**Hand-over note: mobile platform for sound and service-robot research**

A group of public universities is tendering jointly for an indoor service robot base with a monitor and a microphone array on its deck. Their laboratories use it to find where sounds come from, and to try out service tasks among people. They expect to call off 150 a year. Price counts alongside quality in the scoring, so this is a middle-priced product.

**Use**
- Offices and corridors with hard floor or carpet, dry, with stairs nearby.
- 8 hours of mixed work on a charge, then charging without anyone present.
- Up to 1.2 m/s on open floor.
- Door sills up to 10 mm and ramps up to 5 degrees.
- 30 kg of payload on the deck.

**Size**
- Turns on the spot within a 650 mm circle.
- No higher than 1,000 mm with monitor and array.
- No more than 50 kg without payload.

**Must fit**
- The laboratories' 15 inch desktop monitor, 354 by 272 mm, on its own tilting foot, with a 75 mm VESA pattern (M4) at the back. The microphones go above it, clear of the screen.
- Their own superstructures: four M6 on a 150 mm square round a 50 mm cable passage.

**People**
- It will be bumped and leaned on: 300 N against the front up to shin height, a foot pressing down on the front with 200 N, 100 N from the side, 50 N against the array.
- No finger may reach a turning drive wheel or be caught between moving covers.
- It must stop at stair edges.
- The emergency stop must halt the drives but leave the measuring computer running. Nothing may move again without a deliberate reset.
- Someone in front must be able to read its status while the monitor shows an experiment.

# The design

## What the brief asks of the drive

Robot and payload come to 74 kg if the robot weighs 44 kg. A 5 degree ramp takes 74 × 9.81 × sin 5° = 63 N. Starting at 1 m/s² adds 74 N. That makes 137 N, or 5.7 N m at each of two wheels of 165 mm.

## Turning in 650 mm and still crossing a sill

- **Drive wheels at the back.** With the axle 150 behind the middle of a 550 body, the front sweeps a radius of 425. That is an 850 circle, so the layout is out.
- **Drive wheels in the middle, castors front and rear, rigid frame.** It turns in its own outline. But with the front castors on a 10 sill, the frame stands on castors 370 apart and the drive wheels hang 10 × 194/370 = 5 mm clear.
- **The same with sprung rockers.** Each drive wheel shares a rocker with the castor ahead of it. I take this one.

With a tyre on a 10 sill, the rocker turns about 4 degrees against the chassis, so the buffers allow 4 degrees each way.

The rocker pivot lies 110 ahead of the axle and 51 above the floor. A 200 N foot on the nose then takes 200 × 145/304 = 95 N off the rear castors, which carry an estimated 102 N. With the pivot at the axle it would take 263 N, and they would lift.

A spring of 2.43 N/mm, compressed by 20, presses each rocker down with 49 N. Its upper seat screws down 1 mm for each kg of payload.

## Wheel, motor and brake

A gear motor with brake and encoder is typically some 150 long, and only 96 lies between wheel and bay wall. A 6.5 inch hub motor puts only its axle and clamp there.

| Per wheel | Needed | Available |
|---|---|---|
| Ramp and start | 5.7 N m | 8 rated |
| Quick stop at 2.5 m/s² (185 N) | 7.6 N m | 8 rated |
| Tyre onto a 10 sill, about 240 N × 39 mm | 9.5 N m | 15 peak |
| Speed at 1.2 m/s | 139 rpm | 200 rated |

The driver gives 15 A per channel and 30 A peak; a motor peaks at 18 A. At 300 N of tyre load and 40 of overhang, the hollow 16 mm axle sees about 36 MPa. It is clamped on two flats. Spring-applied brakes of 6 N m hold 145 N at the floor, against 63 N on the ramp. A raised ring at the motor's inner bearing helps to keep carpet fibre out.

## Stopping on a person, and at a stair

A soft contact strip 20 deep gives up perhaps 12 mm. From 0.25 m/s the robot needs 2 to trip the switch, 2.5 for 0.01 s of delay and 12.5 to brake: 17 mm. So the whole front skirt slides back 20 on a steel carrier, with a rubber buffer for the last 3. That would use all the room ahead of the buffer, so near obstacles the control keeps to 0.2 m/s, which takes 2 + 2 + 8 = 12.

The carrier's guides are 168 apart along the stroke. At a friction of 0.25, a push would have to act 336 off the middle to jam it, and the bumper ends at 275. The skirts tuck in under its ends: the gap is under 5 at rest and 2.5 at full stroke.

Five infrared switches look down. At 2 m/s² and 0.05 s of delay, the robot stops in 60 from 0.4 m/s, and the nose switch is 76 ahead of the front castors' contact. But at a slant of about 30 degrees the switches lead a front castor by only some 40. So the control keeps to 0.2 m/s on unmapped floor and in reverse, which needs 10 + 10 = 20. The rear switches give 71, or 33 before the castors have swung round.

Castors still turned from reversing stand 38 further ahead and leave 2 at that slant. In reverse at over 65 degrees a tyre reaches the edge before the rear switch, which lies 227 behind the tyre's middle and 106 further in. So the control reverses, and goes forward until the castors have swung round, only on floor mapped as free of drops. After a stop at an edge the robot waits until someone wheels it back to such floor.

A scanner looks out at 181 high, through a gap between skirt and shell. A hood on each rocker keeps fingers in that gap off the tyre.

## Deck, head and battery

Monitor and array need 394 above the deck. A deck at 500 keeps the payload low and leaves room under 1,000. Two side frames carry it, and their M6 nuts take the superstructures. A mast on the VESA holes lifts the array above the screen. A 5 inch screen in the leaning front shows the status.

At a mean of 80 W, 8 hours take 640 Wh. The lithium iron phosphate pack holds 25.6 × 30 = 768 Wh in 7 kg. Lead-acid at 35 Wh/kg would weigh 22 kg and take the robot to 59 kg.

## What 150 a year allows

Volumes are too small for large injection tools, so the big covers are vacuum formed.

| Pieces | Material | Process, and what it asks |
|---|---|---|
| Front and rear shell, bumper halves, skirts, hatch | ABS, 3 | vacuum formed, trimmed, painted; walls that release |
| Top cover, lid | ABS, 6 | routed sheet |
| Lugs, braces, holders | ABS | printed; seat faces down or layers along the load |
| Wheel guards | ABS, 2 | moulded without slides; draft |
| Floor plate, castor arms | S235, 6 and 8 | laser cut |
| Bumper carrier | S235, 3 | laser cut, bent |
| Bay walls, side frames, cross beams, brackets | DC01, 2 | laser cut, bent |
| Tray, deck plate, mast | 5052-H32, 3 to 4 | laser cut |
| Wheel carriers, axle caps | 6061-T6 | milled |
| Castor and stop posts | 6061-T6 | turned |
| Rocker shaft | C45 | turned, journals ground |
| Guide bushes; washers | acetal | turned; laser cut |
| Array housing | PA12 | powder printed |
| Power, base and array boards | FR4 | etched, placed |

Motors, castors, battery, computer, servo driver, scanner, sensors, monitor and switchgear are bought.

## Power, stop and leads

The battery feeds the computer through a fuse and the drives through a contactor. One contact of the stop button drops a latching relay; the other cuts contactor and brake coils directly. Only the reset button sets the latch again. Two sprung strips at the rear meet a charging dock.

Motor cables hang in slack loops from the axles. Leads to the bumper flex in a bow behind its carrier. Each rear skirt, the hatch and the rear shell has a break plug, so it comes off without loose wiring.

## Building and servicing it

Rear castors and rocker shaft go on the floor plate first, then bay walls, rockers, bumper carrier and scanner. Motors, tray, side frames and deck follow, then the shells, battery, skirts and bumper, and last the lid, monitor and array.

The battery slides out backward after four hatch screws and two thumb screws, with the robot on its wheels.

## Check against the brief

| Target | Verdict |
|---|---|
| 650 turning circle | met: about 580, at the nose's corners |
| 1,000 high | met: 895 at most as the monitor tilts |
| 50 kg | 44 estimated; to be weighed |
| 30 kg payload | missed until the height at which the load may stand is worked out; 300 N at the deck plate's edge gives about 88 MPa, to be tested |
| 8 hours | 9.6 by capacity; to be tested |
| 1.2 m/s | met only forward, on floor mapped as free of drops and seen clear; the control keeps to 0.2 elsewhere, in reverse and near obstacles, which costs time |
| 5 degree ramp | met by torque and brakes |
| 10 mm sill | forward to be tested; in reverse missed above about 7, and no sensor sees a sill, so each is put on the map, and the control turns the robot round to take it forward |
| 300 N on the front | to be tested; the carrier is estimated at 200 MPa of 235 |
| 200 N foot | to be tested; about 7 N stays on the rear castors |
| 100 N from the side | to be tested |
| 50 N on the array | missed: the monitor tips to the end of its range, as its hinge holds 3 N m of 50 N × 0.26 m = 13; a lockable stay from mast to deck must take the load, and its pivots and lock have to be worked out |
| Fingers | missed from below: hoods and narrow gaps cover the rest, but the skirts end 30 above the floor and less than 40 outside the tyres; a soft apron outside, ahead of and behind each tyre must close this, and how it passes the sliding bumper has to be worked out; finger access, and the apron's drag on sills and carpet, are to be tested |
| Stair edges | missed going forward almost along an edge: a flank switch lies 135 ahead of the tyre's middle but 18 further in, so at 81 degrees from square it leads by 135 − 18 × tan 81° = 21 of the 20 needed, and beyond that by too little; a place further out has to be worked out for it; up to 81 degrees the lead suffices by calculation at 0.2 m/s, with the castors swung round, but at the end by so little that delay and braking have to be measured; in reverse, and until they have swung round, the switches don't suffice, and only the map keeps the robot from an edge |
| Stop and reset | the circuit is described but not drawn; it has to be drawn, then tested; with the stop button out again, the release button frees the wheels for pushing while it is held |
| Unattended charging | contacts fitted; the dock itself has to be worked out, and charging tested with it |
| Monitor and superstructure patterns | met; the monitor's foot has to be drilled for two screws, which the laboratories have yet to allow, and a superstructure needs monitor and lid off |
| Microphones clear of the screen | met: they stand above the monitor's case |
| Status from the front | a 5 inch screen of its own; reading distance to be tested |
| Carpet | to be tested |
| Middle price | not costed |

The trade-offs I accept:
- Changing the payload by much means taking the hatch and both rear skirts off to reset the springs.
- With 30 kg on the deck, a stop on both brakes takes all load off the rear castors. How high the load may stand before the robot tips has to be worked out for the quick stop down the ramp, which at 185 + 63 = 248 N pulls harder than the brakes at 145, and tested there; no load may stand higher.
- A forward push over about 130 N lifts the front castors until the rockers meet their buffers.
- The quick stop from 0.2 m/s takes 12 of the 17 mm ahead of the buffer, and has to be measured on the first article.
- After a hard crash the bumper carrier needs a check for twist.
- The brakes release only with battery power, so a flat robot cannot be rolled.
- Two fans run below the microphones; their noise has to be measured.

Open points, which the model that follows doesn't have yet:
- No release without them: tyre aprons, payload height, array stay, stop circuit, charging dock, flank switches that see an edge almost alongside.

design.py (build123d, millimetres) builds the pieces and their assembly, and ends with product, the parts list, where each made piece names the folder of its shop programs. Its other words: bodies: what moves as one, the first standing still; joins: how the copies of a body hold; joints: a tree, each at 0 in the pose drawn; stops: copies that meet at the end of a range; followers: pushed along until they touch; rolls: how it runs on the floor; springs: their two ends; cables: drawn only; order: each copy with the way it comes from, and how far; show: about six seconds of the product at work; along: threaded on before the wire is fixed; bends: pressed aside as the other moves; carries: the load of its use; yearly: how many are made in a year; spec: the ratings, loads, sizes and flows of such a product; drives: what moves each axis; tools: tool points with their payload. Part 1 of 4:

FILE: design.py
"""Indoor service robot base with a monitor and a microphone array on its deck."""

import math
from functools import cache

from build123d import *

# The front is -y, and right is +x, as one sees it from the front. A bearing is counted from the front toward +x.


def sin(a):
    return math.sin(math.radians(a))


def cos(a):
    return math.cos(math.radians(a))


def tan(a):
    return math.tan(math.radians(a))


def around(r, bearing):
    return r * sin(bearing), -r * cos(bearing)


def both(points):
    """Each point and its twin on the left."""
    return [(s * p[0], *p[1:]) for s in (1, -1) for p in points]


def corners(w, h, x=0, y=0):
    return [(x + i * w / 2, y + j * h / 2) for i in (-1, 1) for j in (-1, 1)]


# Shells: vacuum formed ABS
WALL = 3  # as formed
BOND, PAINT_T = 0.2, 0.1  # glue line, and primer with paint
SHELL_Z = 198  # lower edge, over the scanner gap
TOP_Z = 500
COVER_T = 6  # top cover and lid
DECK_TOP = TOP_Z - COVER_T
SEAM_Y, SEAM = -56, 1  # between front and rear shell
SIDE_BOW = ((270, SHELL_Z), (246, 340), (203, TOP_Z))  # radius, height
FRONT_AXIS = 330  # the flatter front is turned about an axis so far behind the middle
FRONT_BOW = ((238, SHELL_Z), (203, 350), (144, TOP_Z))  # distance ahead, height
REAR_ROWS = ((185, 0, 271.5), (340, -9, 254), (505, -29, 221))  # height, centre, half length
REAR_CHAMFER = 6
FACET_AT, FACET_LEAN = (253, 250), 15  # flat service face at the back
GROOVE_BEARING, GROOVE_OFFSET, GROOVE_W = 31.4, 69, 11  # the upright plane of a corner groove, its floor's width
GROOVE_BOW = ((252, SHELL_Z), (225, 340), (177, TOP_Z))
GROOVE_WALLS = (27, 42)  # inner and outer slope
GROOVE_END = 211  # where the floor meets the ramp at the lower end
STRIP_W, STRIP_T, STRIP_Z = 9, 1.5, (215, 490)
POD_AT, POD_LEAN, POD_R = (-205.5, 380), 26.5, 600  # lower edge of the display face, its lean and crown
POD_HALF, POD_TAPER, POD_CORNER, POD_DROP = 87, 9.5, 24, 2  # outline at the crown
SURROUND = ((91, 0), (119, 133), (101, 123))  # lower corner, ear, notch
SURROUND_T, SURROUND_CORNER = 1.5, 27
SCREEN, SCREEN_V = (102, 76), 51  # image size, and its middle up the face
SCREEN_CUT = (118, 92)  # window in the shell
# Skirt and bumper
SKIRT_Z = 30
SKIRT = ((276, 20), (271, 123), (256, 150), (226, 164))  # radius, height
SHOULDER_AXIS = 388
SHOULDER = ((232.7, 20), (226, 123), (209, 150), (179, 164))  # distance ahead, height
NOSE_AXIS = 1100
NOSE = ((284, 20), (275, 35), (270, 139), (261, 148), (160, 159))
NOSE_BEARING = 58  # the way that the nose's flank faces
NOSE_FLANK = ((222, 20), (216, 146), (209, 156))
SLOT_BEARING, SLOT_R, SLOT_LEAN = 43.3, 269.5, 6  # floor of a sensor groove at the skirt's lower edge
SLOT_FLOOR, SLOT_WALL = 23, 35
WINDOW, WINDOW_T = (20, 109), 2
LEDGE_R = 250  # inner edge of the skirt's top ledge
LEDGE_FRONT = (-182, (150, -163), 46)  # the bumper's deeper ledge: middle, corner, bearing of its end
LEDGE_RELIEF = (68, (260, 80))  # from this bearing the bumper's ledge runs out, clear of the wheel guard
LEDGE_NOTCH = (32, -190, 20)  # half width, front edge and run-out of the notch that keeps the ledge off the scanner in a hard bump
BUMPER_END, SKIRT_START, HATCH_HALF = -20, -36, 112  # the bumper's ends lap over the skirts
SKIRT_TUCK = 5.5  # a skirt draws in under that lap; the gap is under 5 at rest and 2.5 at full stroke, too narrow for a finger
NOSE_SEAM = 0.8
RANGER_V, RANGER_PITCH, RANGER_HOLE = 78, 20, 12  # infrared rangers behind the windows
SONAR_BEARINGS, HATCH_SONAR, SONAR_Z, SONAR_D = (116, 138), 171, 100, 19  # the hatch's pair looks astern
# Top cover and lid: right halves, from the front round to the back
COVER_FRONT, COVER_EDGE_R, COVER_CHAMFER = -149, 204.5, 3
COVER_CORNERS = ((126, -134), (152, -118), (169, -115))  # end of the pod, groove, start of the cheek
COVER_SEAM = ((179, SEAM_Y - SEAM / 2), (146, 52), (56, 160), (0, 165))  # against the rear shell's rim
COVER_LIP = ((185, SEAM_Y - SEAM / 2), (166, 62), (66, 171), (0, 176))  # under that rim
LID_CORNER, LID_SIDE, LID_BEARING, LID_GAP = 157, 135, 40, 1.5  # three-fold outline
RIM_SCREWS = both([(143, 87), (106, 130)])
LID_SCREWS = both([(40, -55), (52, 95)])  # under and behind the monitor
CABLE_PORT, CABLE_PORT_D = (0, 116), 40
FOOT_SCREWS = both([(45, 50)])  # the monitor's foot is drilled for them
LEAD_PORT, LEAD_PORT_D = (171, -45), 7  # the sound lead enters the cover beside the seam; its slim jack plug passes
# The rear face: places across and up it
STOP_AT, BUTTON_AT, SOCKET_AT, RESET_AT, RELEASE_AT = (0, 212), (-44, 204), (44, 204), (24, 170), (56, 170)
FAN_AT, SPEAKER_AT, DIN_AT, DIN_WINDOW = (-36, 137), (44, 124), (0, 50), (94, 49)  # breaker and fuse stand in the window
PANEL_HOLES = ((STOP_AT, 22.3), (SOCKET_AT, 16.2), *[(at, 19.2) for at in (BUTTON_AT, RESET_AT, RELEASE_AT)])
FAN_SIDE, FAN_T, FAN_BORE, FAN_HUB, FAN_PITCH, SPEAKER_PITCH = 80, 25, 76.4, 35, 71.5, 42
FAN_VENTS, SPEAKER_VENTS = (8, ((22, 13), (33.5, 20))), (5, ((0, 1), (8, 6), (16, 12)))  # hole, and each ring's radius and count
CONTACT_X, CONTACT_Z, CONTACT_CUT = 28, 47, (28, 22)  # charging strips in the hatch
DOCK_EYE_D = 8
# Monitor: a bought 15 inch desktop unit on its own foot
MONITOR, MONITOR_Y, MONITOR_Z = (354, 272), -35, 550  # front: size, plane, lower edge
MONITOR_PICTURE, MONITOR_CHIN = (320, 228), 24
MONITOR_PANEL = (328, 236)
MONITOR_EDGE, MONITOR_DEEP = 22, 55  # depth at the rim and at the back
FOOT, FOOT_Y, FOOT_H = (216, 190), -5, 24
TILT_AT, TILT_RANGE = (4, 580), (-5, 15)
VESA, VESA_Z = 75, 700  # VESA MIS-D 75, M4
FOOT_SEAT = 6  # under its screws' heads
# Microphone array
BLOCK, BLOCK_Z, BLOCK_WALL = (96, 42, 33), 824, 2
BLOCK_Y = MONITOR_Y + MONITOR_DEEP - BLOCK[1] / 2
BLOCK_SCREWS = both([(32, BLOCK_Z + 11)])
MAST_T, MAST_FOOT, MAST_NECK, MAST_HEAD = 4, 97, 50, 84  # thickness and widths
PAD, PAD_T = (76, 34), 2  # rubber under the case
CASE, CASE_WALL, CASE_POST = (84, 58, 15), 2, 8
CASE_Z = BLOCK_Z + BLOCK[2] + PAD_T
CASE_SCREWS = both([(15, 0)])
LEGS, LEG_D = corners(58, 40), 7
RING_D, RING_BORE, RING_T, RING_LIFT = 80, 65, 3, 11
RING_Z = CASE_Z + CASE[2] + RING_LIFT
ARRAY_D, BOARD_T = 72, 1.6
ARRAY_Z = RING_Z + RING_T
ARRAY_SCREWS = [around(31, b) for b in (0, 90, 180, 270)]
MICS, MIC_HOLE = [around(27, b) for b in (45, 135, 225, 315)], 0.8
# Frame
SHEET, BEND_R, FLANGE = 2, 2, 24  # the frame's bent steel
FLOOR_Z, FLOOR_T, FLOOR_R = 60, 6, 268
FLOOR_TOP = FLOOR_Z + FLOOR_T
FLOOR_FRONT = ((17, -221), (17, -178), (40, -150), (78, -150), (92, -174), (124, -174))  # a tongue between the front castors
FLOOR_SIDE = ((124, 29), (176, 29), (176, 92), (228, 92), (239, 81), (239, -16), (259, -16))  # round rocker and wheel
FLOOR_ROUND = 65  # from here back the edge is round
TRAY_Z, TRAY_T, TRAY_R, TRAY_FRONT = 208, 3, 257, ((66, -223), (128, -205), (231, -112))
TRAY_TOP = TRAY_Z + TRAY_T
DECK_T, DECK_R, DECK_SIDE = 4, 182, ((112, -128), (166, -72))
DECK_Z = DECK_TOP - DECK_T
BAY_HALF, BAY_LONG = 88, 190  # inner faces and length of bay walls and side frames
BAY_SCREWS = [(BAY_HALF + 14, y) for y in (-75, 0, 75)]
TORSO, TORSO_PORT = 150, 50  # four M6 on a square, round a cable hole
DECK_SCREWS = [(TORSO / 2, y) for y in (-40, 40)]
BEAM_Z, BEAM_H, BEAM_PITCH, BEAM_SCREW_Y = 443, 60, 36, BAY_LONG / 2 - 14
BEAM_SCREWS = corners(2 * BEAM_SCREW_Y, BEAM_PITCH, 0, BEAM_Z)
UNIT_Z, UNIT_PITCH = 335, (138, 70)  # servo driver and router, on the side frames
UNIT_SCREWS = corners(*UNIT_PITCH, 0, UNIT_Z)
FRAME_WINDOWS = ((255, 44), (BEAM_Z, 56))  # height of the middle, opening
FRONT_CASTOR, REAR_CASTOR = (60, -195), (105, 175)
CASTORS = both([FRONT_CASTOR, REAR_CASTOR])
CASTOR_D, CASTOR_W, CASTOR_WHEEL, CASTOR_TRAIL = 50, 48, 16.5, 19
TRAY_PORTS, FLOOR_PORT, PORT_D = both([(130, 0), (62, -105), (106, 118)]), (-106, 118), 20  # all clear of the battery's way out
FLOOR_CLIP, BEAM_CLIP, CLIP_T = (-44, 170), (0, BEAM_Z - 18), 1.2  # P-clips of 6 and 10, each with its screw to the right
DRIVER_HOLE = 12  # lets a driver through to the shells' screws
# Drive wheels
WHEEL_X, WHEEL_D, WHEEL_W, RIM_D, TYRE_EDGE = 210, 165, 48, 130, 10
AXLE_Z, AXLE_D, AXLE_FLATS, AXLE_END = WHEEL_D / 2, 16, 14, 128
HUB_BEARINGS = (-21, 8)  # two 6003, along the axle from the wheel's middle
CAP, CAP_CORNER, CAP_GAP, CAP_SCREWS, CAP_TAP = (40, 48, 20), 3, 1, corners(22, 32), 12  # it bridges the axle's flat; its screws are tightened to 7 N m
AXLE_SLOT, AXLE_SEAT = AXLE_D + 0.2, (AXLE_FLATS - CAP_GAP) / 2
GUARD_Z, GUARD_GAP, GUARD_WALL, GUARD_DRAFT, GUARD_FOOT, GUARD_SCREWS, GUARD_TAP = 81, 3, 2, 1.5, (48, 3), both([(8, 0)]), 10
# Suspension: each wheel and the castor ahead of it share a sprung rocker. Its pivot lies low and far ahead, so that the tyres
# keep their load in reverse and under the brakes, and a foot on the nose leaves the rear castors down
PIVOT, ROCK = (-110, 51), 4  # the rockers' shaft, and their swing each way: a sill of 10 or a ramp of 5 degrees
CARRIER_X, CARRIER_W, CARRIER_Z = 150, CAP[0], AXLE_Z + CAP_GAP / 2
SADDLE, SADDLE_Z = (-125, 70), 26  # the carrier's bar: ends, and top
BOSS, BOSS_Z = (SADDLE[0], -95), -46  # its leg, down to the pivot: ends, and foot
TAIL_Y, TAIL_STEP = 26, 3  # from here back the bar is thinner, above and below
SHAFT_D, JOURNAL_D, JOURNAL_FIT, JOURNAL_PLAY, SHAFT_TAP = 22, 16, 0.03, 0.2, 18  # journals 16 f7
SHAFT_FLAT, SHAFT_SCREWS, FLAT_TAP = FLOOR_Z - PIVOT[1], both([(50, PIVOT[0]), (110, PIVOT[0])]), 12  # the floor plate lies on this flat
BUSH_D, BUSH_L, BUSH_FLANGE, BUSH_WALL, END_WASHER = 18, 12, 24, 1, (25, 6.4, 1.5)  # composite bushes in seats of 18 H7
SHOULDER_X = CARRIER_X - CARRIER_W / 2 - BUSH_WALL
SHAFT_END = CARRIER_X + CARRIER_W / 2 + BUSH_WALL + JOURNAL_PLAY
ARM_T, ARM_EYE, ARM_PAD, ARM_KNEES, ARM_SCREWS, ARM_TAP = 8, 32, -70, (-108, -126), corners(22, 36, 0, -98), 14
ARM_Z, CASTOR_POST_D = CARRIER_Z + SADDLE_Z, 24
STOP_Y, STOP_PIN, STOP_POST_D, STOP_SLOT, STOP_TAP = 48, 12, 25, (23, 14), 16  # a post through each carrier's tail, which props the tray too
BUFFER_D, BUFFER_BORE, BUFFER_T, BUFFER_GAP = 25, 12.5, 8, 12
STOP_Z = CARRIER_Z + SADDLE_Z + BUFFER_GAP + BUFFER_T  # the post's shoulder
STOP_COLLAR, STOP_RELIEF, STOP_THREAD = 17, (13, 4), (16, 2)  # above it: collar, relief and M16
COIL_WIRE, COIL_D, COIL_TURNS, COIL_L, COIL_FREE = 2.8, 40, 5, 80, 100  # round the post: 2.4 N/mm, and 49 N as set for the empty robot
COIL_Z, SPIGOT_D = CARRIER_Z + SADDLE_Z - TAIL_STEP, 33
SEAT, SEAT_SPIGOT, TOMMY = (42, 8), 4, (4, 8)  # the spring's upper seat is screwed down 1 for each kg of payload, and locked by a nut
# Battery and scanner
BATTERY, BATTERY_Y = (170, 224, 120), 62
PACK_X, PACK_SOCKETS = 62, (90, 62)  # for power and for data
HANDLE, HANDLE_Z, HANDLE_BAR = (12, 30, 78), 72, 8  # the bow on its back
CLAMP_GAP, FOAM, FOAM_CORNER, FOAM_AT = 3, (70, 12, 4.5), 3, (15, 18)  # pads squeezed by a third: in from the upright, and up it
CLAMP_W, CLAMP_LIP, CLAMP_FOOT, CLAMP_SCREWS = 80, 24, 30, both([(25, 20)])
SLIDE, SLIDE_AT = (140, 12, 2.5), (22, 170)  # strips that guide the battery with 0.5 of play each side
SCANNER_Y, SCANNER_Z, SCANNER = -134, 134, (50, 50, 70)  # cables and bay walls leave it about 240 degrees
SHELF_W, SHELF_BACK, SHELF_FOOT, SHELF_SCREWS, SCANNER_SCREWS = 60, 27, 49, both([(16, 40)]), both([(20, 0)])
# Bumper: its carrier slides straight back. Two tongues beside the bay walls make the guide 168 long, so that a corner hit can't cock it
BUMP, WASHER_T, BOW_T = 20, 5, 3
BOW_Z = FLOOR_TOP + WASHER_T
BOW_TOP = BOW_Z + BOW_T
BOW = ((40, -266), (84, -263), (119, -210), (163, -199), (186, -177), (200, -174), (222, -146), (240, -112), (175, -112), (175, -151), (128, -151))
BOW_TONGUE = ((128, -126), (120, -112), (120, -24), (92, -24), (92, -126), (62, -126), (62, -150))
BOW_NOTCH = ((80, -170), (80, -222), (68, -234), (52, -234), (40, -222))  # round the castor's post
PUSH_Y, PUSH_HALF, PUSH_H = -186, BOW_NOTCH[-1][0], 46  # rear face of the carrier's upturned flange
NOSE_GUIDE, REAR_GUIDES, GUIDE_SIDE = (0, -206), both([(105, -38)]), 0.4  # their bushes roll in slots, with so much play
FLANK_GUIDES, GUIDE_FLOAT = both([(105, -158)]), 2  # these only hold the carrier down, and stand in wide windows
GUIDES, GUIDE_D, GUIDE_BORE, GUIDE_NOTCH = [*FLANK_GUIDES, NOSE_GUIDE, *REAR_GUIDES], 12, 8.2, 14
GUIDE_PIN, GUIDE_PLAY = (8, 16), 1.2  # an ISO 7379 screw's steel shoulder takes its preload, and leaves bush and carrier this play
GUIDE_H = WASHER_T + BOW_T + GUIDE_PLAY / 2
GUIDE_HEAD = (24, GUIDE_PIN[1] - GUIDE_H - GUIDE_PLAY / 2)
POST_Y, POST, POST_SCREWS = PUSH_Y + 25, (62, 28, 34), both([(8, 8)])  # the spring block's face; its buffer takes the last 3 of the stroke
RETURN_X, RETURN_Z, RETURN_WIRE, RETURN_D, RETURN_COILS, RETURN_L, RETURN_FREE = 22, 85, 1, 12, 10, 40, 50  # 8 N each
SWITCH, SWITCH_HOLES, SWITCH_HINGE, SWITCH_SWING = (27.8, 15.9, 10.3), ((-11.1, 5.15), (11.1, -5.15)), (-11.5, 8.2), 6.8  # size V3
LEVER_L, LEVER_FACE, LEVER_TILT = 26, 0.9, 6.9
SWITCH_HELD, SWITCH_REACH, SWITCH_TRIM = 5.8, 18, 3  # a flank guide's head holds the lever down; set in slots to let go within 2 of stroke
FLOOR_SENSORS, SENSOR_D, SENSOR_L, SENSOR_Z, SENSOR_NUT = [*both([(192, -135)]), (0, -252)], 12, 45, 52, 4  # ahead of wheels and castors
REAR_SENSORS = both([(104, 227)])  # in the floor plate, 71 beyond where the rear castors touch in reverse
BRACE, BRACE_RIB, BRACE_TOE, BRACE_SCREWS = (124, 4, 58), 12, -212, both([(28, -252)])  # backs the nose across its seam
RANGER_DEEP, RANGER_EARS = 13, 37
# Bonded lugs: distance of the wall that each is set against; a jig with the frame's hole pattern holds them while the cement sets
LUG_W, LUG_H, LUG_BOSS, LUG_REACH = 24, 26, 12, 16
SKIRT_LEAN, SHELL_LEAN = 2.8, 8.5
POD_LUG, POD_WALL, POD_LUG_LEAN = 5, 232.8, 10.2  # under the pod
SKIRT_LUGS, TUCK_LUG, SKIRT_WALL = (122, 146), 86, 270.6
BUMPER_LUGS, BUMPER_WALL = (52, 60), 270.3
FRONT_LUGS, REAR_LUGS = ((68, 265.2),), ((115, 264.5), (160, 265.2))
LOOM_LUG, LOOM_WALL, LOOM_AXIS, LOOM_Z, LOOM_LEAN = -138.5, 206.4, 8.6, 430, 19  # high in the rear shell, for the clip of its leads
TOP_LUG, TOP_LUG_Y, TOP_SCREWS = (180, 18), -132, both([(84, -114)])  # ties the front shell's upper edge to the deck, under the lid
LAP, LAP_T, LAP_Z = (10, 16), 4.5, (270, 430)  # strips behind the shells' seams: ahead of the seam and behind it
TAB_BEARING, TAB, TAB_RIB, TAB_SCREWS = 158.5, (42, 42, 6), (12, 10), ((0, -14), (0, 14))  # take the hatch's screws from outside
# Small screen
LCD, LCD_FRONT, LCD_EARS, RAIL_W = (116, 90, 14), 3.2, (132, 78), 12
# Charging block
DOCK, DOCK_Y = (80, 24, 21), 250
DOCK_Z = FLOOR_Z - DOCK[2]
DOCK_SCREWS, STRIP_SCREWS = both([(12, DOCK_Y)]), (DOCK_Y - 6, DOCK_Y + 6)
CONTACT_W, CONTACT_T, CONTACT_R = 16, 0.4, 1.5
CONTACT_LEG = ((269, 0), (277.5, 13), (273, 17.5))  # back and up; the dock presses the crest in by 2, with 8 N
DOCK_NOSE, DOCK_NOSE_Y = (3, 9), 275.5  # then it meets a nose at each side of a strip
# Electrics on the tray
STANDOFF, STANDOFF_D = 10, 5.4  # the wide barrel carries the computer's 3.96 holes
BOARD_Z = TRAY_Z + STANDOFF
COMPUTER, COOLER_H, COMPUTER_HOLES = 170, 36, ((78.65, -74.84), (-78.83, -51.98), (78.65, 80.1), (-78.83, 80.1))  # mini-ITX holes C, F, H and J, with the sockets toward the front
POWER_AT, POWER_BOARD = (-198, 0), (80, 140)
BASE_AT, BASE_BOARD = (0, -162), (146, 70)
BOARD_EDGE = 4  # to the middle of a screw
DIN_DEEP, DIN_L, DIN_SCREWS = 68, 130, (-55, 55)  # top hat rail 35 x 7.5, so far behind the rear face
DIN_UNITS = {"breaker": (-27, 36), "contactor": (9, 36), "fuse holder": (36, 18), "end stop": (48, 6)}  # middle, width
DRIVER, ROUTER = (150, 97, 31), (150, 84, 28)
HEAVY_PLUGS = ("battery", "socket", "strips", "button", "computer")
POWER_PLUGS = {  # sockets on each board, from its middle
    **{name: (33, 56 - 11.5 * k) for k, name in enumerate(HEAVY_PLUGS)},
    **{name: (33, -2 - 9.5 * k) for k, name in enumerate(("stop 1", "stop 2", "reset", "release", "coil", "brakes"))},
    **{name: (-34, 44 - 11 * k) for k, name in enumerate(("monitor", "router", "fan", "scanner"))},
    "base": (10, -64),
}
BASE_PLUGS = {
    "power": (-47, 28),
    "left rear floor": (-66, 0),
    "right rear floor": (66, 0),
    **{name: (-28 + 13 * k, 28) for k, name in enumerate(("left sonars", "line", "computer", "speaker", "battery", "right sonars", "driver"))},
    **{name: (-45.5 + 13 * k, -28) for k, name in enumerate(("left floor", "left ranger", "left switch", "dock", "nose floor", "right switch", "right ranger", "right floor"))},
}
ARRAY_PLUG = (0, 20)
FAN_WIRE, FAN_RINGS = 1.6, range(8, 39, 6)  # wire guards on both fans
# Harness: cable ties and the sockets of the covers' plugs stand on barbed feet, in holes of one size
TIE_HOLE, TIE_FOOT, TIE_W, TIE_LOOPS = 4.8, 4, 4.6, {"Small tie": 7, "Cable tie": 10, "Large tie": 14}
TRAY_TIES = {  # place, the bearing that the leads run along, and the loop as it is drawn up
    "left 1": (-147, 84, 0, 10),
    "left 2": (-147, 18, 0, 10),
    "left 3": (-147, -76, 0, 10),
    "left 4": (-118, -134, 60, 10),
    "left 5": (-90, -168, 0, 10),
    "right 1": (147, 76, 0, 7),
    "right 2": (147, -24, 0, 7),
    "right 3": (122, -124, -50, 7),
    "right 4": (90, -168, 0, 7),
    "motor 1": (-66, 103, 90, 10),
    "motor 2": (66, 103, 90, 10),
    "motor 3": (121, 50, 0, 10),
    "fuse 1": (-164, 110, 0, 7),
    "fuse 2": (-116, 196, -45, 7),
    "rail": (-40, 146, 90, 7),
    "battery": (106, 180, 0, 10),
    "network": (-112, -106, 90, 10),
}
UNDER_TIES = {"right rear": (128, 176, 0, 7), "left rear": (-128, 176, 0, 7)}  # under the tray
BOW_TIES = {"right outer": (150, -166, 70, 7), "right inner": (70, -137, 90, 7), "left outer": (-150, -166, -70, 7), "left inner": (-70, -137, 90, 7)}
FRAME_TIES = {  # side, outside (1) or inside (-1), place along and up, level (0) or upright (90), loop
    "mains": (1, 1, 85, 250, 0, 10),
    "driver": (1, 1, -85, 345, 90, 7),
    "lid 1": (1, -1, 50, 395, 0, 10),
    "lid 2": (1, -1, -50, 395, 0, 10),
    "lid 3": (1, -1, -85, 300, 90, 10),
    "shell 1": (-1, 1, 85, 345, 90, 14),
    "shell 2": (-1, 1, 85, 300, 90, 14),
    "screen": (-1, -1, -85, 345, 90, 10),
}
PUSH_TIE, SHELF_TIE = (0, 110), (-16, 110)  # the nose sensor's lead rolls in a loop between them
SONAR_LINKS = ((160, 122, 90), (-160, 122, -90), (-104, 166, 180))  # under the tray, for both skirts and the hatch: place, bearing of the mouth
SHELL_LINK = (85, 392)  # outside the left frame, for the rear shell
SONAR_LINK_SIDE, SHELL_LINK_SIDE, LINK_PITCH, LINK_ENDS = 10, 19, 4.2, (-14, 12, 26)  # 4 and 16 poles; socket's back, its mouth, plug's back
LOOM_D = 12  # the P-clip in the rear shell


LOW = (Align.CENTER, Align.CENTER, Align.MIN)
HIGH = (Align.CENTER, Align.CENTER, Align.MAX)


def upright(bearing, offset=0):
    """The upright plane that runs outward at a bearing, so far to the side of the middle."""
    out = Vector(*around(1, bearing))
    return Plane(Vector(*around(offset, bearing + 90)), out, out.cross(Vector(0, 0, 1)))


def inset_line(points, inset):
    """A chain of straight lines, moved to its left."""
    ways = [(Vector(*b) - Vector(*a)).normalized() for a, b in zip(points, points[1:])]
    lefts = [Vector(-w.Y, w.X) for w in (ways[0], *ways, ways[-1])]
    moved = [Vector(*p) + (a + b) * (inset / (1 + a.dot(b))) for p, a, b in zip(points, lefts, lefts[1:])]
    return [(p.X, p.Y) for p in moved]


def bow_circle(bow):
    arc = Edge.make_three_point_arc(*bow)
    return arc.arc_center.X, arc.arc_center.Y, arc.radius


def bow_at(bow, z, inset=0):
    r, high, radius = bow_circle(bow)
    return r + math.sqrt((radius - inset) ** 2 - (z - high) ** 2)


def slab(x0, x1, y0, y1, z0, z1):
    return Solid.make_box(x1 - x0, y1 - y0, z1 - z0, Plane((x0, y0, z0)))


def turned(profile, axis_y=0, smooth=False):
    """A body turned about an upright axis; the profile gives distance ahead of the middle, and height."""
    points = [(r + axis_y, z) for r, z in profile]
    with BuildPart() as body:
        with BuildSketch(Plane.YZ):
            with BuildLine():
                Spline(*points) if smooth else Polyline(*points)
                Polyline(points[-1], (0, points[-1][1]), (0, points[0][1]), points[0])
            make_face()
        revolve(axis=Axis.Z)
    return body.part.moved(Pos(0, axis_y))


def bowed(bow, inset, axis_y=0):
    return turned([(bow_at(bow, z, inset), z) for z in range(180, 521, 34)], axis_y, smooth=True)


def prism(plane, points, half):
    with BuildPart() as body:
        with BuildSketch(plane):
            Polygon(*points, align=None)
        extrude(amount=half, both=True)
    return body.part


POD = Plane((0, *POD_AT), (1, 0, 0), (0, -cos(POD_LEAN), sin(POD_LEAN)))
FACET = Plane((0, *FACET_AT), (-1, 0, 0), (0, cos(FACET_LEAN), sin(FACET_LEAN)))
SLOT = Plane((*around(SLOT_R, SLOT_BEARING), SKIRT_Z), around(1, SLOT_BEARING + 90), (*around(cos(SLOT_LEAN), SLOT_BEARING), sin(SLOT_LEAN)))


# ---------------------------------------------------------------- Outer bodies; with an inset, the room inside


def pod_body(inset):
    """The display pod: flanks at 45 degrees under a crowned face."""
    with BuildPart() as pod:
        for w in (2, -45):
            grow = -w - inset * math.sqrt(2)
            low = -POD_DROP - grow
            half = POD_HALF + grow / cos(POD_TAPER)
            with BuildSketch(POD.offset(w)) as outline:
                Polygon(*[(s * (half + v * tan(POD_TAPER)), v) for s, v in ((-1, low), (1, low), (1, 175), (-1, 175))], align=None)
                fillet(outline.vertices().sort_by(Axis.Y)[:2], POD_CORNER + grow)
        loft(ruled=True)
        with Locations(POD.location * Location((0, 60, -POD_R), (90, 0, 0)) * Rot(0, 0, -90)):
            Cylinder(POD_R - inset, 400, mode=Mode.INTERSECT)
    return pod.part


def groove_body(inset):
    """What the right corner groove takes away."""
    r, high, radius = bow_circle(GROOVE_BOW)
    plane, (inner, outer) = upright(GROOVE_BEARING, GROOVE_OFFSET), GROOVE_WALLS
    centre, start = plane.from_local_coords((r, high)), plane.from_local_coords((bow_at(GROOVE_BOW, 170), 170))
    side = Vector(*around(1, GROOVE_BEARING + 90))
    section = inset_line([(-GROOVE_W / 2 - 30 / tan(inner), 30), (-GROOVE_W / 2, 0), (GROOVE_W / 2, 0), (GROOVE_W / 2 + 30 / tan(outer), 30)], -inset)
    end = bow_at(GROOVE_BOW, GROOVE_END)
    ramp = inset_line([(end - 30, GROOVE_END + 30), (end + 35, GROOVE_END - 35)], -inset)
    with BuildPart() as groove:
        with BuildSketch(Plane(start, side, side.cross((start - centre).normalized()))):
            Polygon(*section, align=None)
        revolve(axis=Axis(centre, -side), revolution_arc=math.degrees(400 / radius))
        add(prism(plane, [*ramp, (ramp[1][0], 560), (100, 560), (100, ramp[0][1])], 90), mode=Mode.INTERSECT)
    return groove.part


@cache
def front_body(inset=0):
    edge = [upright(GROOVE_BEARING, GROOVE_OFFSET).from_local_coords((s, 0)) for s in (120, 330)]
    with BuildPart() as ahead:  # what lies before the flatter front, between the grooves
        with BuildSketch(Plane.XY.offset(185)):
            Polygon((-edge[0].X, edge[0].Y), (-edge[1].X, edge[1].Y), (0, -330), (edge[1].X, edge[1].Y), (edge[0].X, edge[0].Y), align=None)
        extrude(amount=330)
        add(bowed(FRONT_BOW, inset, FRONT_AXIS), mode=Mode.SUBTRACT)
    with BuildPart() as body:
        add(bowed(SIDE_BOW, inset))
        add(slab(-300, 300, -300, -30, SHELL_Z - 8, DECK_TOP + 8), mode=Mode.INTERSECT)
        add(ahead.part, mode=Mode.SUBTRACT)
        add(groove_body(inset), mode=Mode.SUBTRACT)
        add(groove_body(inset).mirror(Plane.YZ), mode=Mode.SUBTRACT)
        add(pod_body(inset) & slab(-200, 200, -300, -100, 300, DECK_TOP + 8))
    return body.part


def rear_row(z, centre, long):
    """Half width of the rear shell's oval, which meets the front shell at the seam."""
    return math.sqrt((bow_at(SIDE_BOW, z) ** 2 - SEAM_Y**2) / (1 - ((SEAM_Y - centre) / long) ** 2))


@cache
def rear_body(inset=0):
    with BuildPart() as cap:  # the flat rim and its chamfer
        z, centre, long = REAR_ROWS[-1]
        for high in (TOP_Z - inset, TOP_Z - 330):
            grow = TOP_Z - high - REAR_CHAMFER + 1 - inset * math.sqrt(2)
            with BuildSketch(Plane.XY.offset(high)):
                with Locations((0, centre)):
                    Ellipse(long + grow, rear_row(z, centre, long) + grow, rotation=-90)
        loft(ruled=True)
    with BuildPart() as body:
        for (z, centre, long), steep in zip(REAR_ROWS, (1.01, 1.03, 1.06)):
            with BuildSketch(Plane.XY.offset(z)):
                with Locations((0, centre)):
                    Ellipse(long - inset * steep, rear_row(z, centre, long) - inset * steep, rotation=-90)
        loft()
        add(cap.part, mode=Mode.INTERSECT)
        split(bisect_by=FACET.offset(-inset), keep=Keep.BOTTOM)
    return body.part


@cache
def skirt_body(inset=0, less=0, axis_y=0):
    return turned([(r - less - axis_y, z) for r, z in inset_line([*SKIRT, (100, SKIRT[-1][1] + 6)], inset)], axis_y)


@cache
def tucked_body(inset=0):
    """The right skirt, a little past its trim lines: its flank follows the bumper's inside as that stands at full stroke."""
    with BuildPart() as body:
        add(skirt_body(inset))
        add(slab(HATCH_HALF - 12, 300, SKIRT_START - 12, 300, SKIRT_Z - 6, SKIRT[-1][1] - 4), mode=Mode.INTERSECT)
        add(skirt_body(inset, SKIRT_TUCK, BUMP), mode=Mode.INTERSECT)
    return body.part


@cache
def bumper_body(inset=0):
    """The right half of the bumper, a little past its trim lines."""
    wall = 25 / tan(SLOT_WALL)
    slot = inset_line([(-SLOT_FLOOR / 2 - wall, 25), (-SLOT_FLOOR / 2, 0), (SLOT_FLOOR / 2, 0), (SLOT_FLOOR / 2 + wall, 25)], -inset)
    flank = inset_line(NOSE_FLANK + ((NOSE_FLANK[-1][0] - 14, NOSE_FLANK[-1][1] + 18),), inset)
    with BuildPart() as nose:
        add(turned(inset_line(NOSE, inset), NOSE_AXIS))
        add(prism(upright(NOSE_BEARING), [*flank, (-50, flank[-1][1]), (-50, flank[0][1])], 400), mode=Mode.INTERSECT)
        add(slab(-30, 200, -300, -165, 0, 200), mode=Mode.INTERSECT)
    with BuildPart() as body:
        add(skirt_body(inset))
        add(turned(inset_line([*SHOULDER, (0, SHOULDER[-1][1] + 4)], inset), SHOULDER_AXIS), mode=Mode.INTERSECT)
        add(prism(Plane(SLOT.origin, SLOT.x_dir, -SLOT.y_dir), slot, 160), mode=Mode.SUBTRACT)
        add(nose.part)
        add(slab(-12, 300, -300, BUMPER_END + 12, SKIRT_Z - 6, 200), mode=Mode.INTERSECT)
    return body.part


# ---------------------------------------------------------------- Shells


@cache
def make_front_shell():
    with BuildPart() as shell:
        add(front_body())
        add(slab(-300, 300, -300, SEAM_Y - SEAM / 2, SHELL_Z, DECK_TOP - SEAM / 2), mode=Mode.INTERSECT)
        add(front_body(WALL), mode=Mode.SUBTRACT)
        with BuildSketch(POD):
            with Locations((0, SCREEN_V)):
                RectangleRounded(*SCREEN_CUT, 4)
        extrude(amount=15, both=True, mode=Mode.SUBTRACT)
    return shell.part


def cover_outline(back):
    """The top cover's outline: its fixed front, and the given back."""
    pod, groove, cheek = COVER_CORNERS
    seam = SEAM_Y - SEAM / 2
    side = (math.sqrt(COVER_EDGE_R**2 - seam**2), seam)
    left = lambda p: (-p[0], p[1])
    with BuildSketch() as outline:
        with BuildLine():
            ThreePointArc(left(pod), (0, COVER_FRONT), pod)
            ThreePointArc(back[2], back[3], left(back[2]))
            for to in (lambda p: p, left):
                Polyline(to(pod), to(groove), to(cheek))
                ThreePointArc(to(cheek), to(around(COVER_EDGE_R, 65)), to(side))
                Line(to(side), to(back[0]))
                ThreePointArc(*map(to, back[:3]))
        make_face()
        fillet([v for v in outline.vertices() if math.dist((abs(v.X), v.Y), groove) < 0.01], 12)
    return outline.sketch


def rim_opening():
    """What the rear shell leaves open at the top, for the cover."""
    start, flank, corner, back = COVER_SEAM
    grown = [(start[0] + SEAM, start[1]), (flank[0] + SEAM, flank[1] + SEAM / 2), (corner[0] + SEAM / 2, corner[1] + SEAM), (0, back[1] + SEAM)]
    left = lambda p: (-p[0], p[1])
    with BuildSketch() as opening:
        with BuildLine():
            ThreePointArc(*grown[:3])
            ThreePointArc(grown[2], grown[3], left(grown[2]))
            ThreePointArc(*map(left, grown[:3]))
            Polyline(grown[0], (grown[0][0], SEAM_Y - 20), (-grown[0][0], SEAM_Y - 20), left(grown[0]))
        make_face()
        fillet(opening.vertices().sort_by(Axis.Y)[-2:], 6)
    return opening.sketch


def facet_holes():
    """Place and diameter of each hole in the rear face."""
    holes = list(PANEL_HOLES)
    for (u, v), (d, rings), pitch, screw in ((FAN_AT, FAN_VENTS, FAN_PITCH, 4.5), (SPEAKER_AT, SPEAKER_VENTS, SPEAKER_PITCH, 3.4)):
        holes += [((u + r * cos(360 * k / n), v + r * sin(360 * k / n)), d) for r, n in rings for k in range(n)]
        holes += [(p, screw) for p in corners(pitch, pitch, u, v)]
    return holes


@cache
def make_rear_shell():
    with BuildPart() as shell:
        add(rear_body())
        add(slab(-300, 300, SEAM_Y + SEAM / 2, 300, SHELL_Z, TOP_Z + 5), mode=Mode.INTERSECT)
        add(rear_body(WALL), mode=Mode.SUBTRACT)
        with BuildSketch(Plane.XY.offset(TOP_Z + 1)):
            add(rim_opening())
            with Locations(*RIM_SCREWS):
                Circle(4.5 / 2)
        extrude(amount=-WALL - 2, mode=Mode.SUBTRACT)
        with BuildSketch(FACET):
            for at, d in facet_holes():
                with Locations(at):
                    Circle(d / 2)
            with Locations(DIN_AT):
                RectangleRounded(*DIN_WINDOW, 4)
        extrude(amount=WALL + 2, both=True, mode=Mode.SUBTRACT)
    return shell.part


def ledge_opening():
    """The open top of the right bumper half."""
    middle, corner, end = LEDGE_FRONT
    half, front, run = LEDGE_NOTCH
    relief, out = around(LEDGE_R, LEDGE_RELIEF[0]), around(*LEDGE_RELIEF[1])
    with BuildSketch() as opening:
        with BuildLine():
            RadiusArc((-25, middle), corner, -(SHOULDER_AXIS - middle) - 250)
            Line(corner, around(LEDGE_R, end))
            ThreePointArc(around(LEDGE_R, end), around(LEDGE_R, 60), relief)
            Polyline(relief, out, (out[0], BUMPER_END + 12), (-25, BUMPER_END + 12), (-25, middle))
        make_face()
        Polygon((-25, front), (half, front), (half + run, front + run), (-25, front + run), align=None)
        fillet([opening.vertices().sort_by_distance((*at, 0))[0] for at in (around(LEDGE_R, end), (half, front))], 8)
    return opening.sketch


def is_crease(body, edge):
    """An outside edge within the bumper's trim lines, which the hot sheet rounds off."""
    at = edge @ 0.5
    a, b = (f.normal_at(at) for f in body.faces() if any(edge.is_same(e) for e in f.edges()))
    return at.X > 0 and at.Y < BUMPER_END and at.Z > SKIRT_Z - 5 and a.get_angle(b) > 25 and not body.is_inside(at + (a - b).normalized() * 0.3)


RANGER_HOLES = [(0, RANGER_V + s * RANGER_PITCH / 2) for s in (-1, 1)]


@cache
def make_right_bumper():
    with BuildPart() as bumper:
        add(bumper_body())
        fillet([e for e in bumper.edges() if is_crease(bumper.part, e)], WALL)
        add(slab(NOSE_SEAM / 2, 300, -300, BUMPER_END, SKIRT_Z, 200), mode=Mode.INTERSECT)
        add(bumper_body(WALL), mode=Mode.SUBTRACT)
        with BuildSketch(Plane.XY.offset(SKIRT[1][1])):
            add(ledge_opening())
        extrude(amount=60, mode=Mode.SUBTRACT)
        with BuildSketch(SLOT):
            with Locations(*RANGER_HOLES):
                Circle(RANGER_HOLE / 2)
        extrude(amount=WALL + 2, both=True, mode=Mode.SUBTRACT)
    return bumper.part


def mirrored(part):
    with BuildPart() as twin:
        add(part)
        mirror(about=Plane.YZ, mode=Mode.REPLACE)
    return twin.part


def make_left_bumper():
    return mirrored(make_right_bumper())


def sonar_plane(bearing):
    (r0, z0), (r1, z1) = SKIRT[:2]
    slope = (r0 - r1) / (z1 - z0)
    return Plane((*around(r0 - slope * (SONAR_Z - z0), bearing), SONAR_Z), around(1, bearing + 90), (*around(1, bearing), slope))


def skirt_part(body, x0, x1, y0):
    with BuildPart() as skirt:
        add(body())
        add(slab(x0, x1, y0, 300, SKIRT_Z, 200), mode=Mode.INTERSECT)
        add(body(WALL), mode=Mode.SUBTRACT)
        Cylinder(LEDGE_R, 400, rotation=(0, 0, -90), mode=Mode.SUBTRACT)
    return skirt.part


@cache
def make_right_skirt():
    with BuildPart() as skirt:
        add(skirt_part(tucked_body, HATCH_HALF + SEAM / 2, 300, SKIRT_START))
        with Locations(*[sonar_plane(b) for b in SONAR_BEARINGS]):
            Cylinder(SONAR_D / 2, 16, mode=Mode.SUBTRACT)
    return skirt.part


def make_left_skirt():
    return mirrored(make_right_skirt())


def hatch_holes():
    """Plane, place on it and diameter: for the sonars and the screws."""
    return [(sonar_plane(s * b), at, d) for s in (1, -1) for b, places, d in ((HATCH_SONAR, [(0, 0)], SONAR_D), (TAB_BEARING, TAB_SCREWS, 4.5)) for at in places]


def make_hatch():
    with BuildPart() as hatch:
        add(skirt_part(skirt_body, -HATCH_HALF + SEAM / 2, HATCH_HALF - SEAM / 2, 0))
        with BuildSketch(Plane.XZ.offset(-SKIRT[0][0])):
            with Locations((-CONTACT_X, CONTACT_Z), (CONTACT_X, CONTACT_Z)):
                RectangleRounded(*CONTACT_CUT, 4)
            with Locations((0, CONTACT_Z)):
                Circle(DOCK_EYE_D / 2)
        extrude(amount=12, both=True, mode=Mode.SUBTRACT)
        for plane, at, d in hatch_holes():
            with Locations(plane.location * Pos(at)):
                Cylinder(d / 2, 16, mode=Mode.SUBTRACT)
    return hatch.part


def lid_outline(grow=0):
    with BuildSketch() as outline:
        with BuildLine():
            for turn in (0, 120, 240):
                ends = [around(LID_CORNER + grow, turn + b) for b in (-LID_BEARING, LID_BEARING, 120 - LID_BEARING)]
                ThreePointArc(ends[0], around(LID_SIDE + grow, turn), ends[1])
                Line(*ends[1:])
        make_face()
        fillet(outline.vertices(), 6 + grow)
    return outline.sketch


def make_top_cover():
    with BuildPart() as cover:
        with BuildSketch(Plane.XY.offset(DECK_TOP)):
            add(cover_outline(COVER_SEAM))
        extrude(amount=COVER_T)
        chamfer([e for e in cover.edges().group_by(Axis.Z)[-1] if e.center().Y < SEAM_Y - 5], COVER_CHAMFER)
        with BuildSketch(Plane.XY.offset(DECK_TOP)):  # the lip that the rear shell's rim lies on
            add(cover_outline(COVER_LIP))
        extrude(amount=COVER_T - WALL)
        with BuildSketch(Plane.XY.offset(DECK_TOP)):
            add(lid_outline(LID_GAP))
            with Locations(*RIM_SCREWS):
                Circle(4.5 / 2)
            with Locations(LEAD_PORT):
                Circle(LEAD_PORT_D / 2)
        extrude(amount=COVER_T, mode=Mode.SUBTRACT)
    return cover.part


def make_lid():
    with BuildPart() as lid:
        with BuildSketch(Plane.XY.offset(DECK_TOP)):
            add(lid_outline())
            with Locations(CABLE_PORT):
                Circle(CABLE_PORT_D / 2, mode=Mode.SUBTRACT)
        extrude(amount=COVER_T)
        with Locations(*[(x, y, TOP_Z) for x, y in FOOT_SCREWS]):
            Hole(4.5 / 2)
        with Locations(*[(x, y, TOP_Z) for x, y in LID_SCREWS]):
            CounterSinkHole(4.5 / 2, 9.2 / 2, counter_sink_angle=90)
    return lid.part


def surround_outline():
    low, ear, notch = SURROUND
    with BuildSketch() as outline:
        Polygon(low, ear, notch, (-notch[0], notch[1]), (-ear[0], ear[1]), (-low[0], low[1]), align=None)
        fillet(outline.vertices().sort_by(Axis.Y)[:2], SURROUND_CORNER)
        fillet(outline.vertices().sort_by(Axis.Y)[-2:], 1)
        with Locations((0, SCREEN_V)):
            RectangleRounded(*SCREEN, 1, mode=Mode.SUBTRACT)
    return outline.sketch


def make_surround():
    with BuildPart() as surround:
        with BuildSketch(Plane.XY.offset(5)):
            add(surround_outline())
        extrude(amount=-25)
        with Locations(Location((0, 60, -POD_R), (90, 0, 0)) * Rot(0, 0, -90)):
            Cylinder(POD_R + SURROUND_T, 200, mode=Mode.INTERSECT)
            Cylinder(POD_R, 200, mode=Mode.SUBTRACT)
    return surround.part


def strip_arc():
    """Radius of a groove's floor, and the angles at which its strip starts and ends."""
    _, high, radius = bow_circle(GROOVE_BOW)
    return radius, *(math.degrees(math.asin((z - high) / radius)) for z in STRIP_Z)


def make_groove_strip():
    radius, start, end = strip_arc()
    with BuildPart() as strip:
        with BuildSketch():
            Rectangle(STRIP_T, STRIP_W, align=(Align.MIN, Align.CENTER))
        revolve(axis=Axis((-radius, 0, 0), (0, -1, 0)), revolution_arc=end - start)
    return strip.part


def strip_place(side):
    plane = upright(side * GROOVE_BEARING, side * GROOVE_OFFSET)
    start = strip_arc()[1]
    at = plane.from_local_coords((bow_at(GROOVE_BOW, STRIP_Z[0]), STRIP_Z[0]))
    return Plane(at, plane.x_dir * cos(start) + Vector(0, 0, sin(start)), Vector(0, 0, cos(start)) - plane.x_dir * sin(start)).location


def window_outline():
    w, h = WINDOW
    with BuildSketch() as outline:
        with Locations((0, 2)):
            Rectangle(w, h, align=(Align.CENTER, Align.MIN))
        fillet(outline.vertices().sort_by(Axis.Y)[-2:], 0.45 * w)
        fillet(outline.vertices().sort_by(Axis.Y)[:2], 3)
    return outline.sketch


def make_slot_window():
    with BuildPart() as window:
        extrude(window_outline(), WINDOW_T)
    return window.part


def slot_place(side):
    return Rot(0, 0, (side - 1) * SLOT_BEARING) * SLOT.location


# ---------------------------------------------------------------- Monitor (bought)

MONITOR_FACE = Plane((0, MONITOR_Y, MONITOR_Z + MONITOR[1] / 2), (1, 0, 0), (0, -1, 0))
PICTURE_V = MONITOR_CHIN + (MONITOR_PICTURE[1] - MONITOR[1]) / 2
VESA_HOLES = corners(VESA, VESA, 0, VESA_Z)
MONITOR_BACK = MONITOR_Y + MONITOR_DEEP


def make_monitor_foot():
    y, z = TILT_AT
    with BuildPart() as foot:
        for high, size in ((0, 1), (7, 0.99), (16, 0.8), (FOOT_H, 0.42)):
            with BuildSketch(Plane.XY.offset(TOP_Z + high)):
                with Locations((0, FOOT_Y)):
                    Ellipse(FOOT[0] / 2 * size, FOOT[1] / 2 * size)
        loft(ruled=True)
        for high, wide, deep in ((TOP_Z + FOOT_H - 6, 84, 40), (MONITOR_Z - 4, 60, 24), (z, 56, 20)):  # the neck
            with BuildSketch(Plane.XY.offset(high)):
                with Locations((0, y)):
                    RectangleRounded(wide, deep, 8)
        loft(ruled=True)
        with Locations(Location((0, y, z), (0, 90, 0))):
            Cylinder(11, 60)  # barrel of the friction hinge
            Cylinder(4, 84)
        with Locations(*[(x, y, TOP_Z + FOOT_H) for x, y in FOOT_SCREWS]):
            CounterBoreHole(4.5 / 2, 4.5, FOOT_H - FOOT_SEAT)
    return foot.part

def make_monitor_case():
    with BuildPart() as case:
        with BuildSketch(MONITOR_FACE):
            RectangleRounded(*MONITOR, 9)
        extrude(amount=-MONITOR_EDGE)
        fillet(case.faces().sort_by(Axis.Y)[0].edges(), 4)
        for deep, less in ((MONITOR_EDGE, 16), (MONITOR_DEEP, 84)):  # the back, over the electronics
            with BuildSketch(MONITOR_FACE.offset(-deep)):
                RectangleRounded(MONITOR[0] - less, MONITOR[1] - less, 14)
        loft(ruled=True)
        with BuildSketch(MONITOR_FACE):
            with Locations((0, PICTURE_V)):
                Rectangle(*MONITOR_PICTURE)
        extrude(amount=-3, mode=Mode.SUBTRACT)
        with BuildSketch(MONITOR_FACE.offset(-3)):  # room for the panel, behind the bezel
            with Locations((0, PICTURE_V)):
                Rectangle(*[side + 3 for side in MONITOR_PANEL])
        extrude(amount=-6.5, mode=Mode.SUBTRACT)
        with BuildSketch(MONITOR_FACE.offset(-9)):  # power and menu keys
            with Locations((120, -MONITOR[1] / 2 + 11)):
                with GridLocations(15, 0, 5, 1):
                    SlotOverall(9, 3)
        extrude(amount=9.6)
        with Locations(Location((0, *TILT_AT), (0, 90, 0))):
            Cylinder(14, 88)  # knuckles of the hinge
            Cylinder(4.05, 84.2, mode=Mode.SUBTRACT)
        add(slab(-30.3, 30.3, TILT_AT[0] - 22, 40, MONITOR_Z - 1, TILT_AT[1] + 18), mode=Mode.SUBTRACT)
        add(slab(-36, 36, TILT_AT[0] - 24, 40, MONITOR_Z - 1, TILT_AT[1] - 15), mode=Mode.SUBTRACT)
        with BuildSketch(Plane.XZ.offset(-MONITOR_BACK)):
            with Locations(*VESA_HOLES):
                Circle(2)
        extrude(amount=10, mode=Mode.SUBTRACT)
        with BuildSketch(Plane.XZ.offset(-MONITOR_BACK)):  # vents
            with Locations((-88, 755), (88, 755)):
                with GridLocations(8, 0, 9, 1):
                    SlotOverall(30, 3, rotation=90)
        extrude(amount=2, mode=Mode.SUBTRACT)
    return case.part


def make_monitor_panel():
    with BuildPart() as panel:
        with BuildSketch(MONITOR_FACE.offset(-3)):
            with Locations((0, PICTURE_V)):
                Rectangle(*MONITOR_PANEL)
        extrude(amount=-6)
    return panel.part


# ---------------------------------------------------------------- Frame

CLEAR = {3: 3.4, 4: 4.5, 5: 5.5, 6: 6.6, 10: 10.5}  # holes for screws
CLINCH = {4: (5.4, 7.9, 2), 5: (6.4, 8.7, 2), 6: (8.75, 11, 4)}  # shank and hole, body, height
SINK = {4: 9.2, 6: 13.7}  # for ISO 10642


def circles(*groups):
    """A sketch of holes; each group is a diameter and its places."""
    with BuildSketch() as holes:
        for d, places in groups:
            with Locations(*places):
                Circle(d / 2)
    return holes.sketch


def folded(points, t=SHEET, r=BEND_R):
    """The section of a bent sheet: the points run along one face, with the metal on their left."""
    other = inset_line(points, t)
    with BuildSketch() as section:
        Polygon(*points, *other[::-1], align=None)
        for a, b, c, twin in zip(points, points[1:], points[2:], other[1:]):
            left = (Vector(*b) - Vector(*a)).cross(Vector(*c) - Vector(*b)).Z > 0
            for corner, radius in ((b, r + t * left), (twin, r + t * (not left))):
                fillet(section.vertices().sort_by_distance((*corner, 0))[0], radius)
    return section.sketch


def lug_place(bearing, wall, z, axis_y=0):
    return Pos(0, axis_y, z) * Rot(0, 0, bearing) * Pos(0, LUG_REACH - wall - axis_y)


def spots(places):
    return [(p.position.X, p.position.Y) for p in places]


SIDES = (1, -1)  # +x, then -x
HALF_TURNS = (Rot(0, 0, 0), Rot(0, 0, 180))
REAR_SKIRT_LUGS = [p for s in SIDES for p in (lug_place(s * TUCK_LUG, SKIRT_WALL - SKIRT_TUCK - BUMP, FLOOR_TOP, BUMP), *[lug_place(s * b, SKIRT_WALL, FLOOR_TOP) for b in SKIRT_LUGS])]
BOW_LUGS = [lug_place(s * b, BUMPER_WALL, BOW_TOP) for s in SIDES for b in BUMPER_LUGS]
SHELL_LUGS = [lug_place(s * b, wall, TRAY_TOP) for b, wall in FRONT_LUGS + REAR_LUGS for s in SIDES]
POD_LUGS = [lug_place(s * POD_LUG, POD_WALL, TRAY_TOP, FRONT_AXIS) for s in SIDES]
CLAMPS = [Pos(0, BATTERY_Y, FLOOR_TOP) * turn * Pos(0, BATTERY[1] / 2 + CLAMP_GAP) for turn in HALF_TURNS]
CLAMP_SPOTS = spots(place * Pos(p) for place in CLAMPS for p in CLAMP_SCREWS)
SHELF_SPOTS = [(x, SCANNER_Y + y) for x, y in SHELF_SCREWS]
POST_SPOTS = [(x, POST_Y + y) for x, y in POST_SCREWS]
STOP_SPOTS = both([(CARRIER_X, STOP_Y)])
LEVER_SLOPE = LEVER_TILT - SWITCH_HELD
SWITCH_BEHIND = SWITCH_HINGE[1] + SWITCH_REACH * tan(LEVER_SLOPE) + (GUIDE_HEAD[0] / 2 + LEVER_FACE) / cos(LEVER_SLOPE)
SWITCH_AT = (FLANK_GUIDES[0][0] + SWITCH_HINGE[0] + SWITCH_REACH, FLANK_GUIDES[0][1] + SWITCH_BEHIND)
SWITCH_SPOTS = both([(SWITCH_AT[0] - x, SWITCH_AT[1] - y) for x, y in SWITCH_HOLES])
DIN = FACET.location * Pos(*DIN_AT, -DIN_DEEP)
DIN_KNEE = DIN.position.Y + (DIN.position.Z - TRAY_TOP - SHEET) * tan(FACET_LEAN)  # where the rail's bracket leaves its foot
DIN_SPOTS = [(x, DIN_KNEE + 14) for x in DIN_SCREWS]
COVER_SCREWS = LID_SCREWS + RIM_SCREWS + FOOT_SCREWS
DECK_SINKS = both(DECK_SCREWS) + TOP_SCREWS


def board_holes(size, at=(0, 0)):
    return corners(size[0] - 2 * BOARD_EDGE, size[1] - 2 * BOARD_EDGE, *at)


STANDOFFS = [*COMPUTER_HOLES, *board_holes(POWER_BOARD, POWER_AT), *board_holes(BASE_BOARD, BASE_AT)]
FLOOR_CLIP_SCREW, BEAM_CLIP_SCREW = (FLOOR_CLIP[0] + 11, FLOOR_CLIP[1]), (BEAM_CLIP[0] + 13, BEAM_CLIP[1])
FLOOR_TAPS = ((6, GUIDES), (5, CLAMP_SPOTS + SHELF_SPOTS), (4, POST_SPOTS + DOCK_SCREWS + [FLOOR_CLIP_SCREW]))
TRAY_FEET = [at[:2] for at in (*TRAY_TIES.values(), *UNDER_TIES.values(), *SONAR_LINKS)]
FRAME_FEET = sorted({(s * y, z) for s, _, y, z, *_ in FRAME_TIES.values()} | {(-SHELL_LINK[0], SHELL_LINK[1])})


def rounded_back(side, radius):
    """An outline: straight across the front, along the given right side, and round at the back."""
    left = [(-x, y) for x, y in side[::-1]]
    with BuildSketch() as outline:
        with BuildLine():
            Polyline(*left, *side)
            ThreePointArc(side[-1], (0, radius), left[0])
        make_face()
        fillet(outline.vertices(), 6)
    return outline.sketch


def make_floor_plate():
    with BuildPart() as plate:
        with BuildSketch(Plane.XY.offset(FLOOR_Z)):
            add(rounded_back([*FLOOR_FRONT, *FLOOR_SIDE, (math.sqrt(FLOOR_R**2 - FLOOR_ROUND**2), FLOOR_ROUND)], FLOOR_R))
            screws = both(BAY_SCREWS) + spots(REAR_SKIRT_LUGS)
            add(circles((CLEAR[5], screws), (CLEAR[6], STOP_SPOTS), (CLEAR[10], both([REAR_CASTOR])), (PORT_D, [FLOOR_PORT]), *FLOOR_TAPS), mode=Mode.SUBTRACT)
            add(circles((DRIVER_HOLE, spots(SHELL_LUGS[2:])), (SENSOR_D + 0.5, REAR_SENSORS)), mode=Mode.SUBTRACT)
        extrude(amount=FLOOR_T)
        with Locations(*[(x, y, FLOOR_TOP) for x, y in SHAFT_SCREWS]):
            CounterSinkHole(CLEAR[6] / 2, SINK[6] / 2, counter_sink_angle=90)
    return plate.part


def make_tray():
    *nose, (x, y) = TRAY_FRONT
    with BuildPart() as tray:
        with BuildSketch(Plane.XY.offset(TRAY_Z)):
            add(rounded_back([*nose, (math.sqrt(TRAY_R**2 - y**2), y)], TRAY_R))
            add(circles((CLEAR[5], both(BAY_SCREWS) + spots(SHELL_LUGS + POD_LUGS)), (CLEAR[6], STOP_SPOTS), (PORT_D, TRAY_PORTS)), mode=Mode.SUBTRACT)
            add(circles((STANDOFF_D, STANDOFFS), (CLINCH[4][0], DIN_SPOTS), (TIE_HOLE, TRAY_FEET)), mode=Mode.SUBTRACT)
        extrude(amount=TRAY_T)
    return tray.part


def make_deck_plate():
    x = DECK_SIDE[-1][0]
    with BuildPart() as deck:
        with BuildSketch(Plane.XY.offset(DECK_Z)):
            add(rounded_back([*DECK_SIDE, (x, math.sqrt(DECK_R**2 - x**2))], DECK_R))
            add(circles((TORSO_PORT, [(0, 0)]), (CLEAR[6], corners(TORSO, TORSO)), (CABLE_PORT_D + 2, [CABLE_PORT]), (CLINCH[4][0], COVER_SCREWS)), mode=Mode.SUBTRACT)
        extrude(amount=DECK_T)
        with Locations(*[(x, y, DECK_TOP) for x, y in DECK_SINKS]):
            CounterSinkHole(CLEAR[4] / 2, SINK[4] / 2, counter_sink_angle=90)
    return deck.part


def make_bay_wall():
    """The notches for the bumper's rear guide and its key are at both ends, so that one piece serves left and right."""
    with BuildPart() as wall:
        with BuildSketch(Plane.XZ):
            add(folded([(BAY_HALF + FLANGE, TRAY_Z), (BAY_HALF, TRAY_Z), (BAY_HALF, FLOOR_TOP), (BAY_HALF + FLANGE, FLOOR_TOP)]))
        extrude(amount=BAY_LONG / 2, both=True)
        extrude(circles((CLINCH[5][0], BAY_SCREWS)), TRAY_Z, mode=Mode.SUBTRACT)
        with BuildSketch():
            x, y = REAR_GUIDES[0]
            with Locations((x + FLANGE / 2, y), (x + FLANGE / 2, -y)):
                SlotCenterToCenter(FLANGE, GUIDE_NOTCH)
        extrude(amount=TRAY_Z, mode=Mode.SUBTRACT)
    return wall.part


def make_side_frame():
    with BuildPart() as frame:
        with BuildSketch(Plane.XZ):
            add(folded([(BAY_HALF - FLANGE, DECK_Z - SHEET), (BAY_HALF, DECK_Z - SHEET), (BAY_HALF, TRAY_TOP), (BAY_HALF + FLANGE, TRAY_TOP)]))
        extrude(amount=BAY_LONG / 2, both=True)
        torso = [(TORSO / 2, s * TORSO / 2) for s in SIDES]
        extrude(circles((CLEAR[5], BAY_SCREWS), (CLINCH[4][0], DECK_SCREWS), (CLINCH[6][0], torso)), DECK_Z, mode=Mode.SUBTRACT)
        with BuildSketch(Plane.YZ.offset(BAY_HALF)):
            add(circles((CLEAR[5], BEAM_SCREWS), (CLINCH[4][0], UNIT_SCREWS), (TIE_HOLE, FRAME_FEET)))
            for z, high in FRAME_WINDOWS:
                with Locations((0, z)):
                    RectangleRounded(110, high, 10)
        extrude(amount=SHEET, mode=Mode.SUBTRACT)
    return frame.part
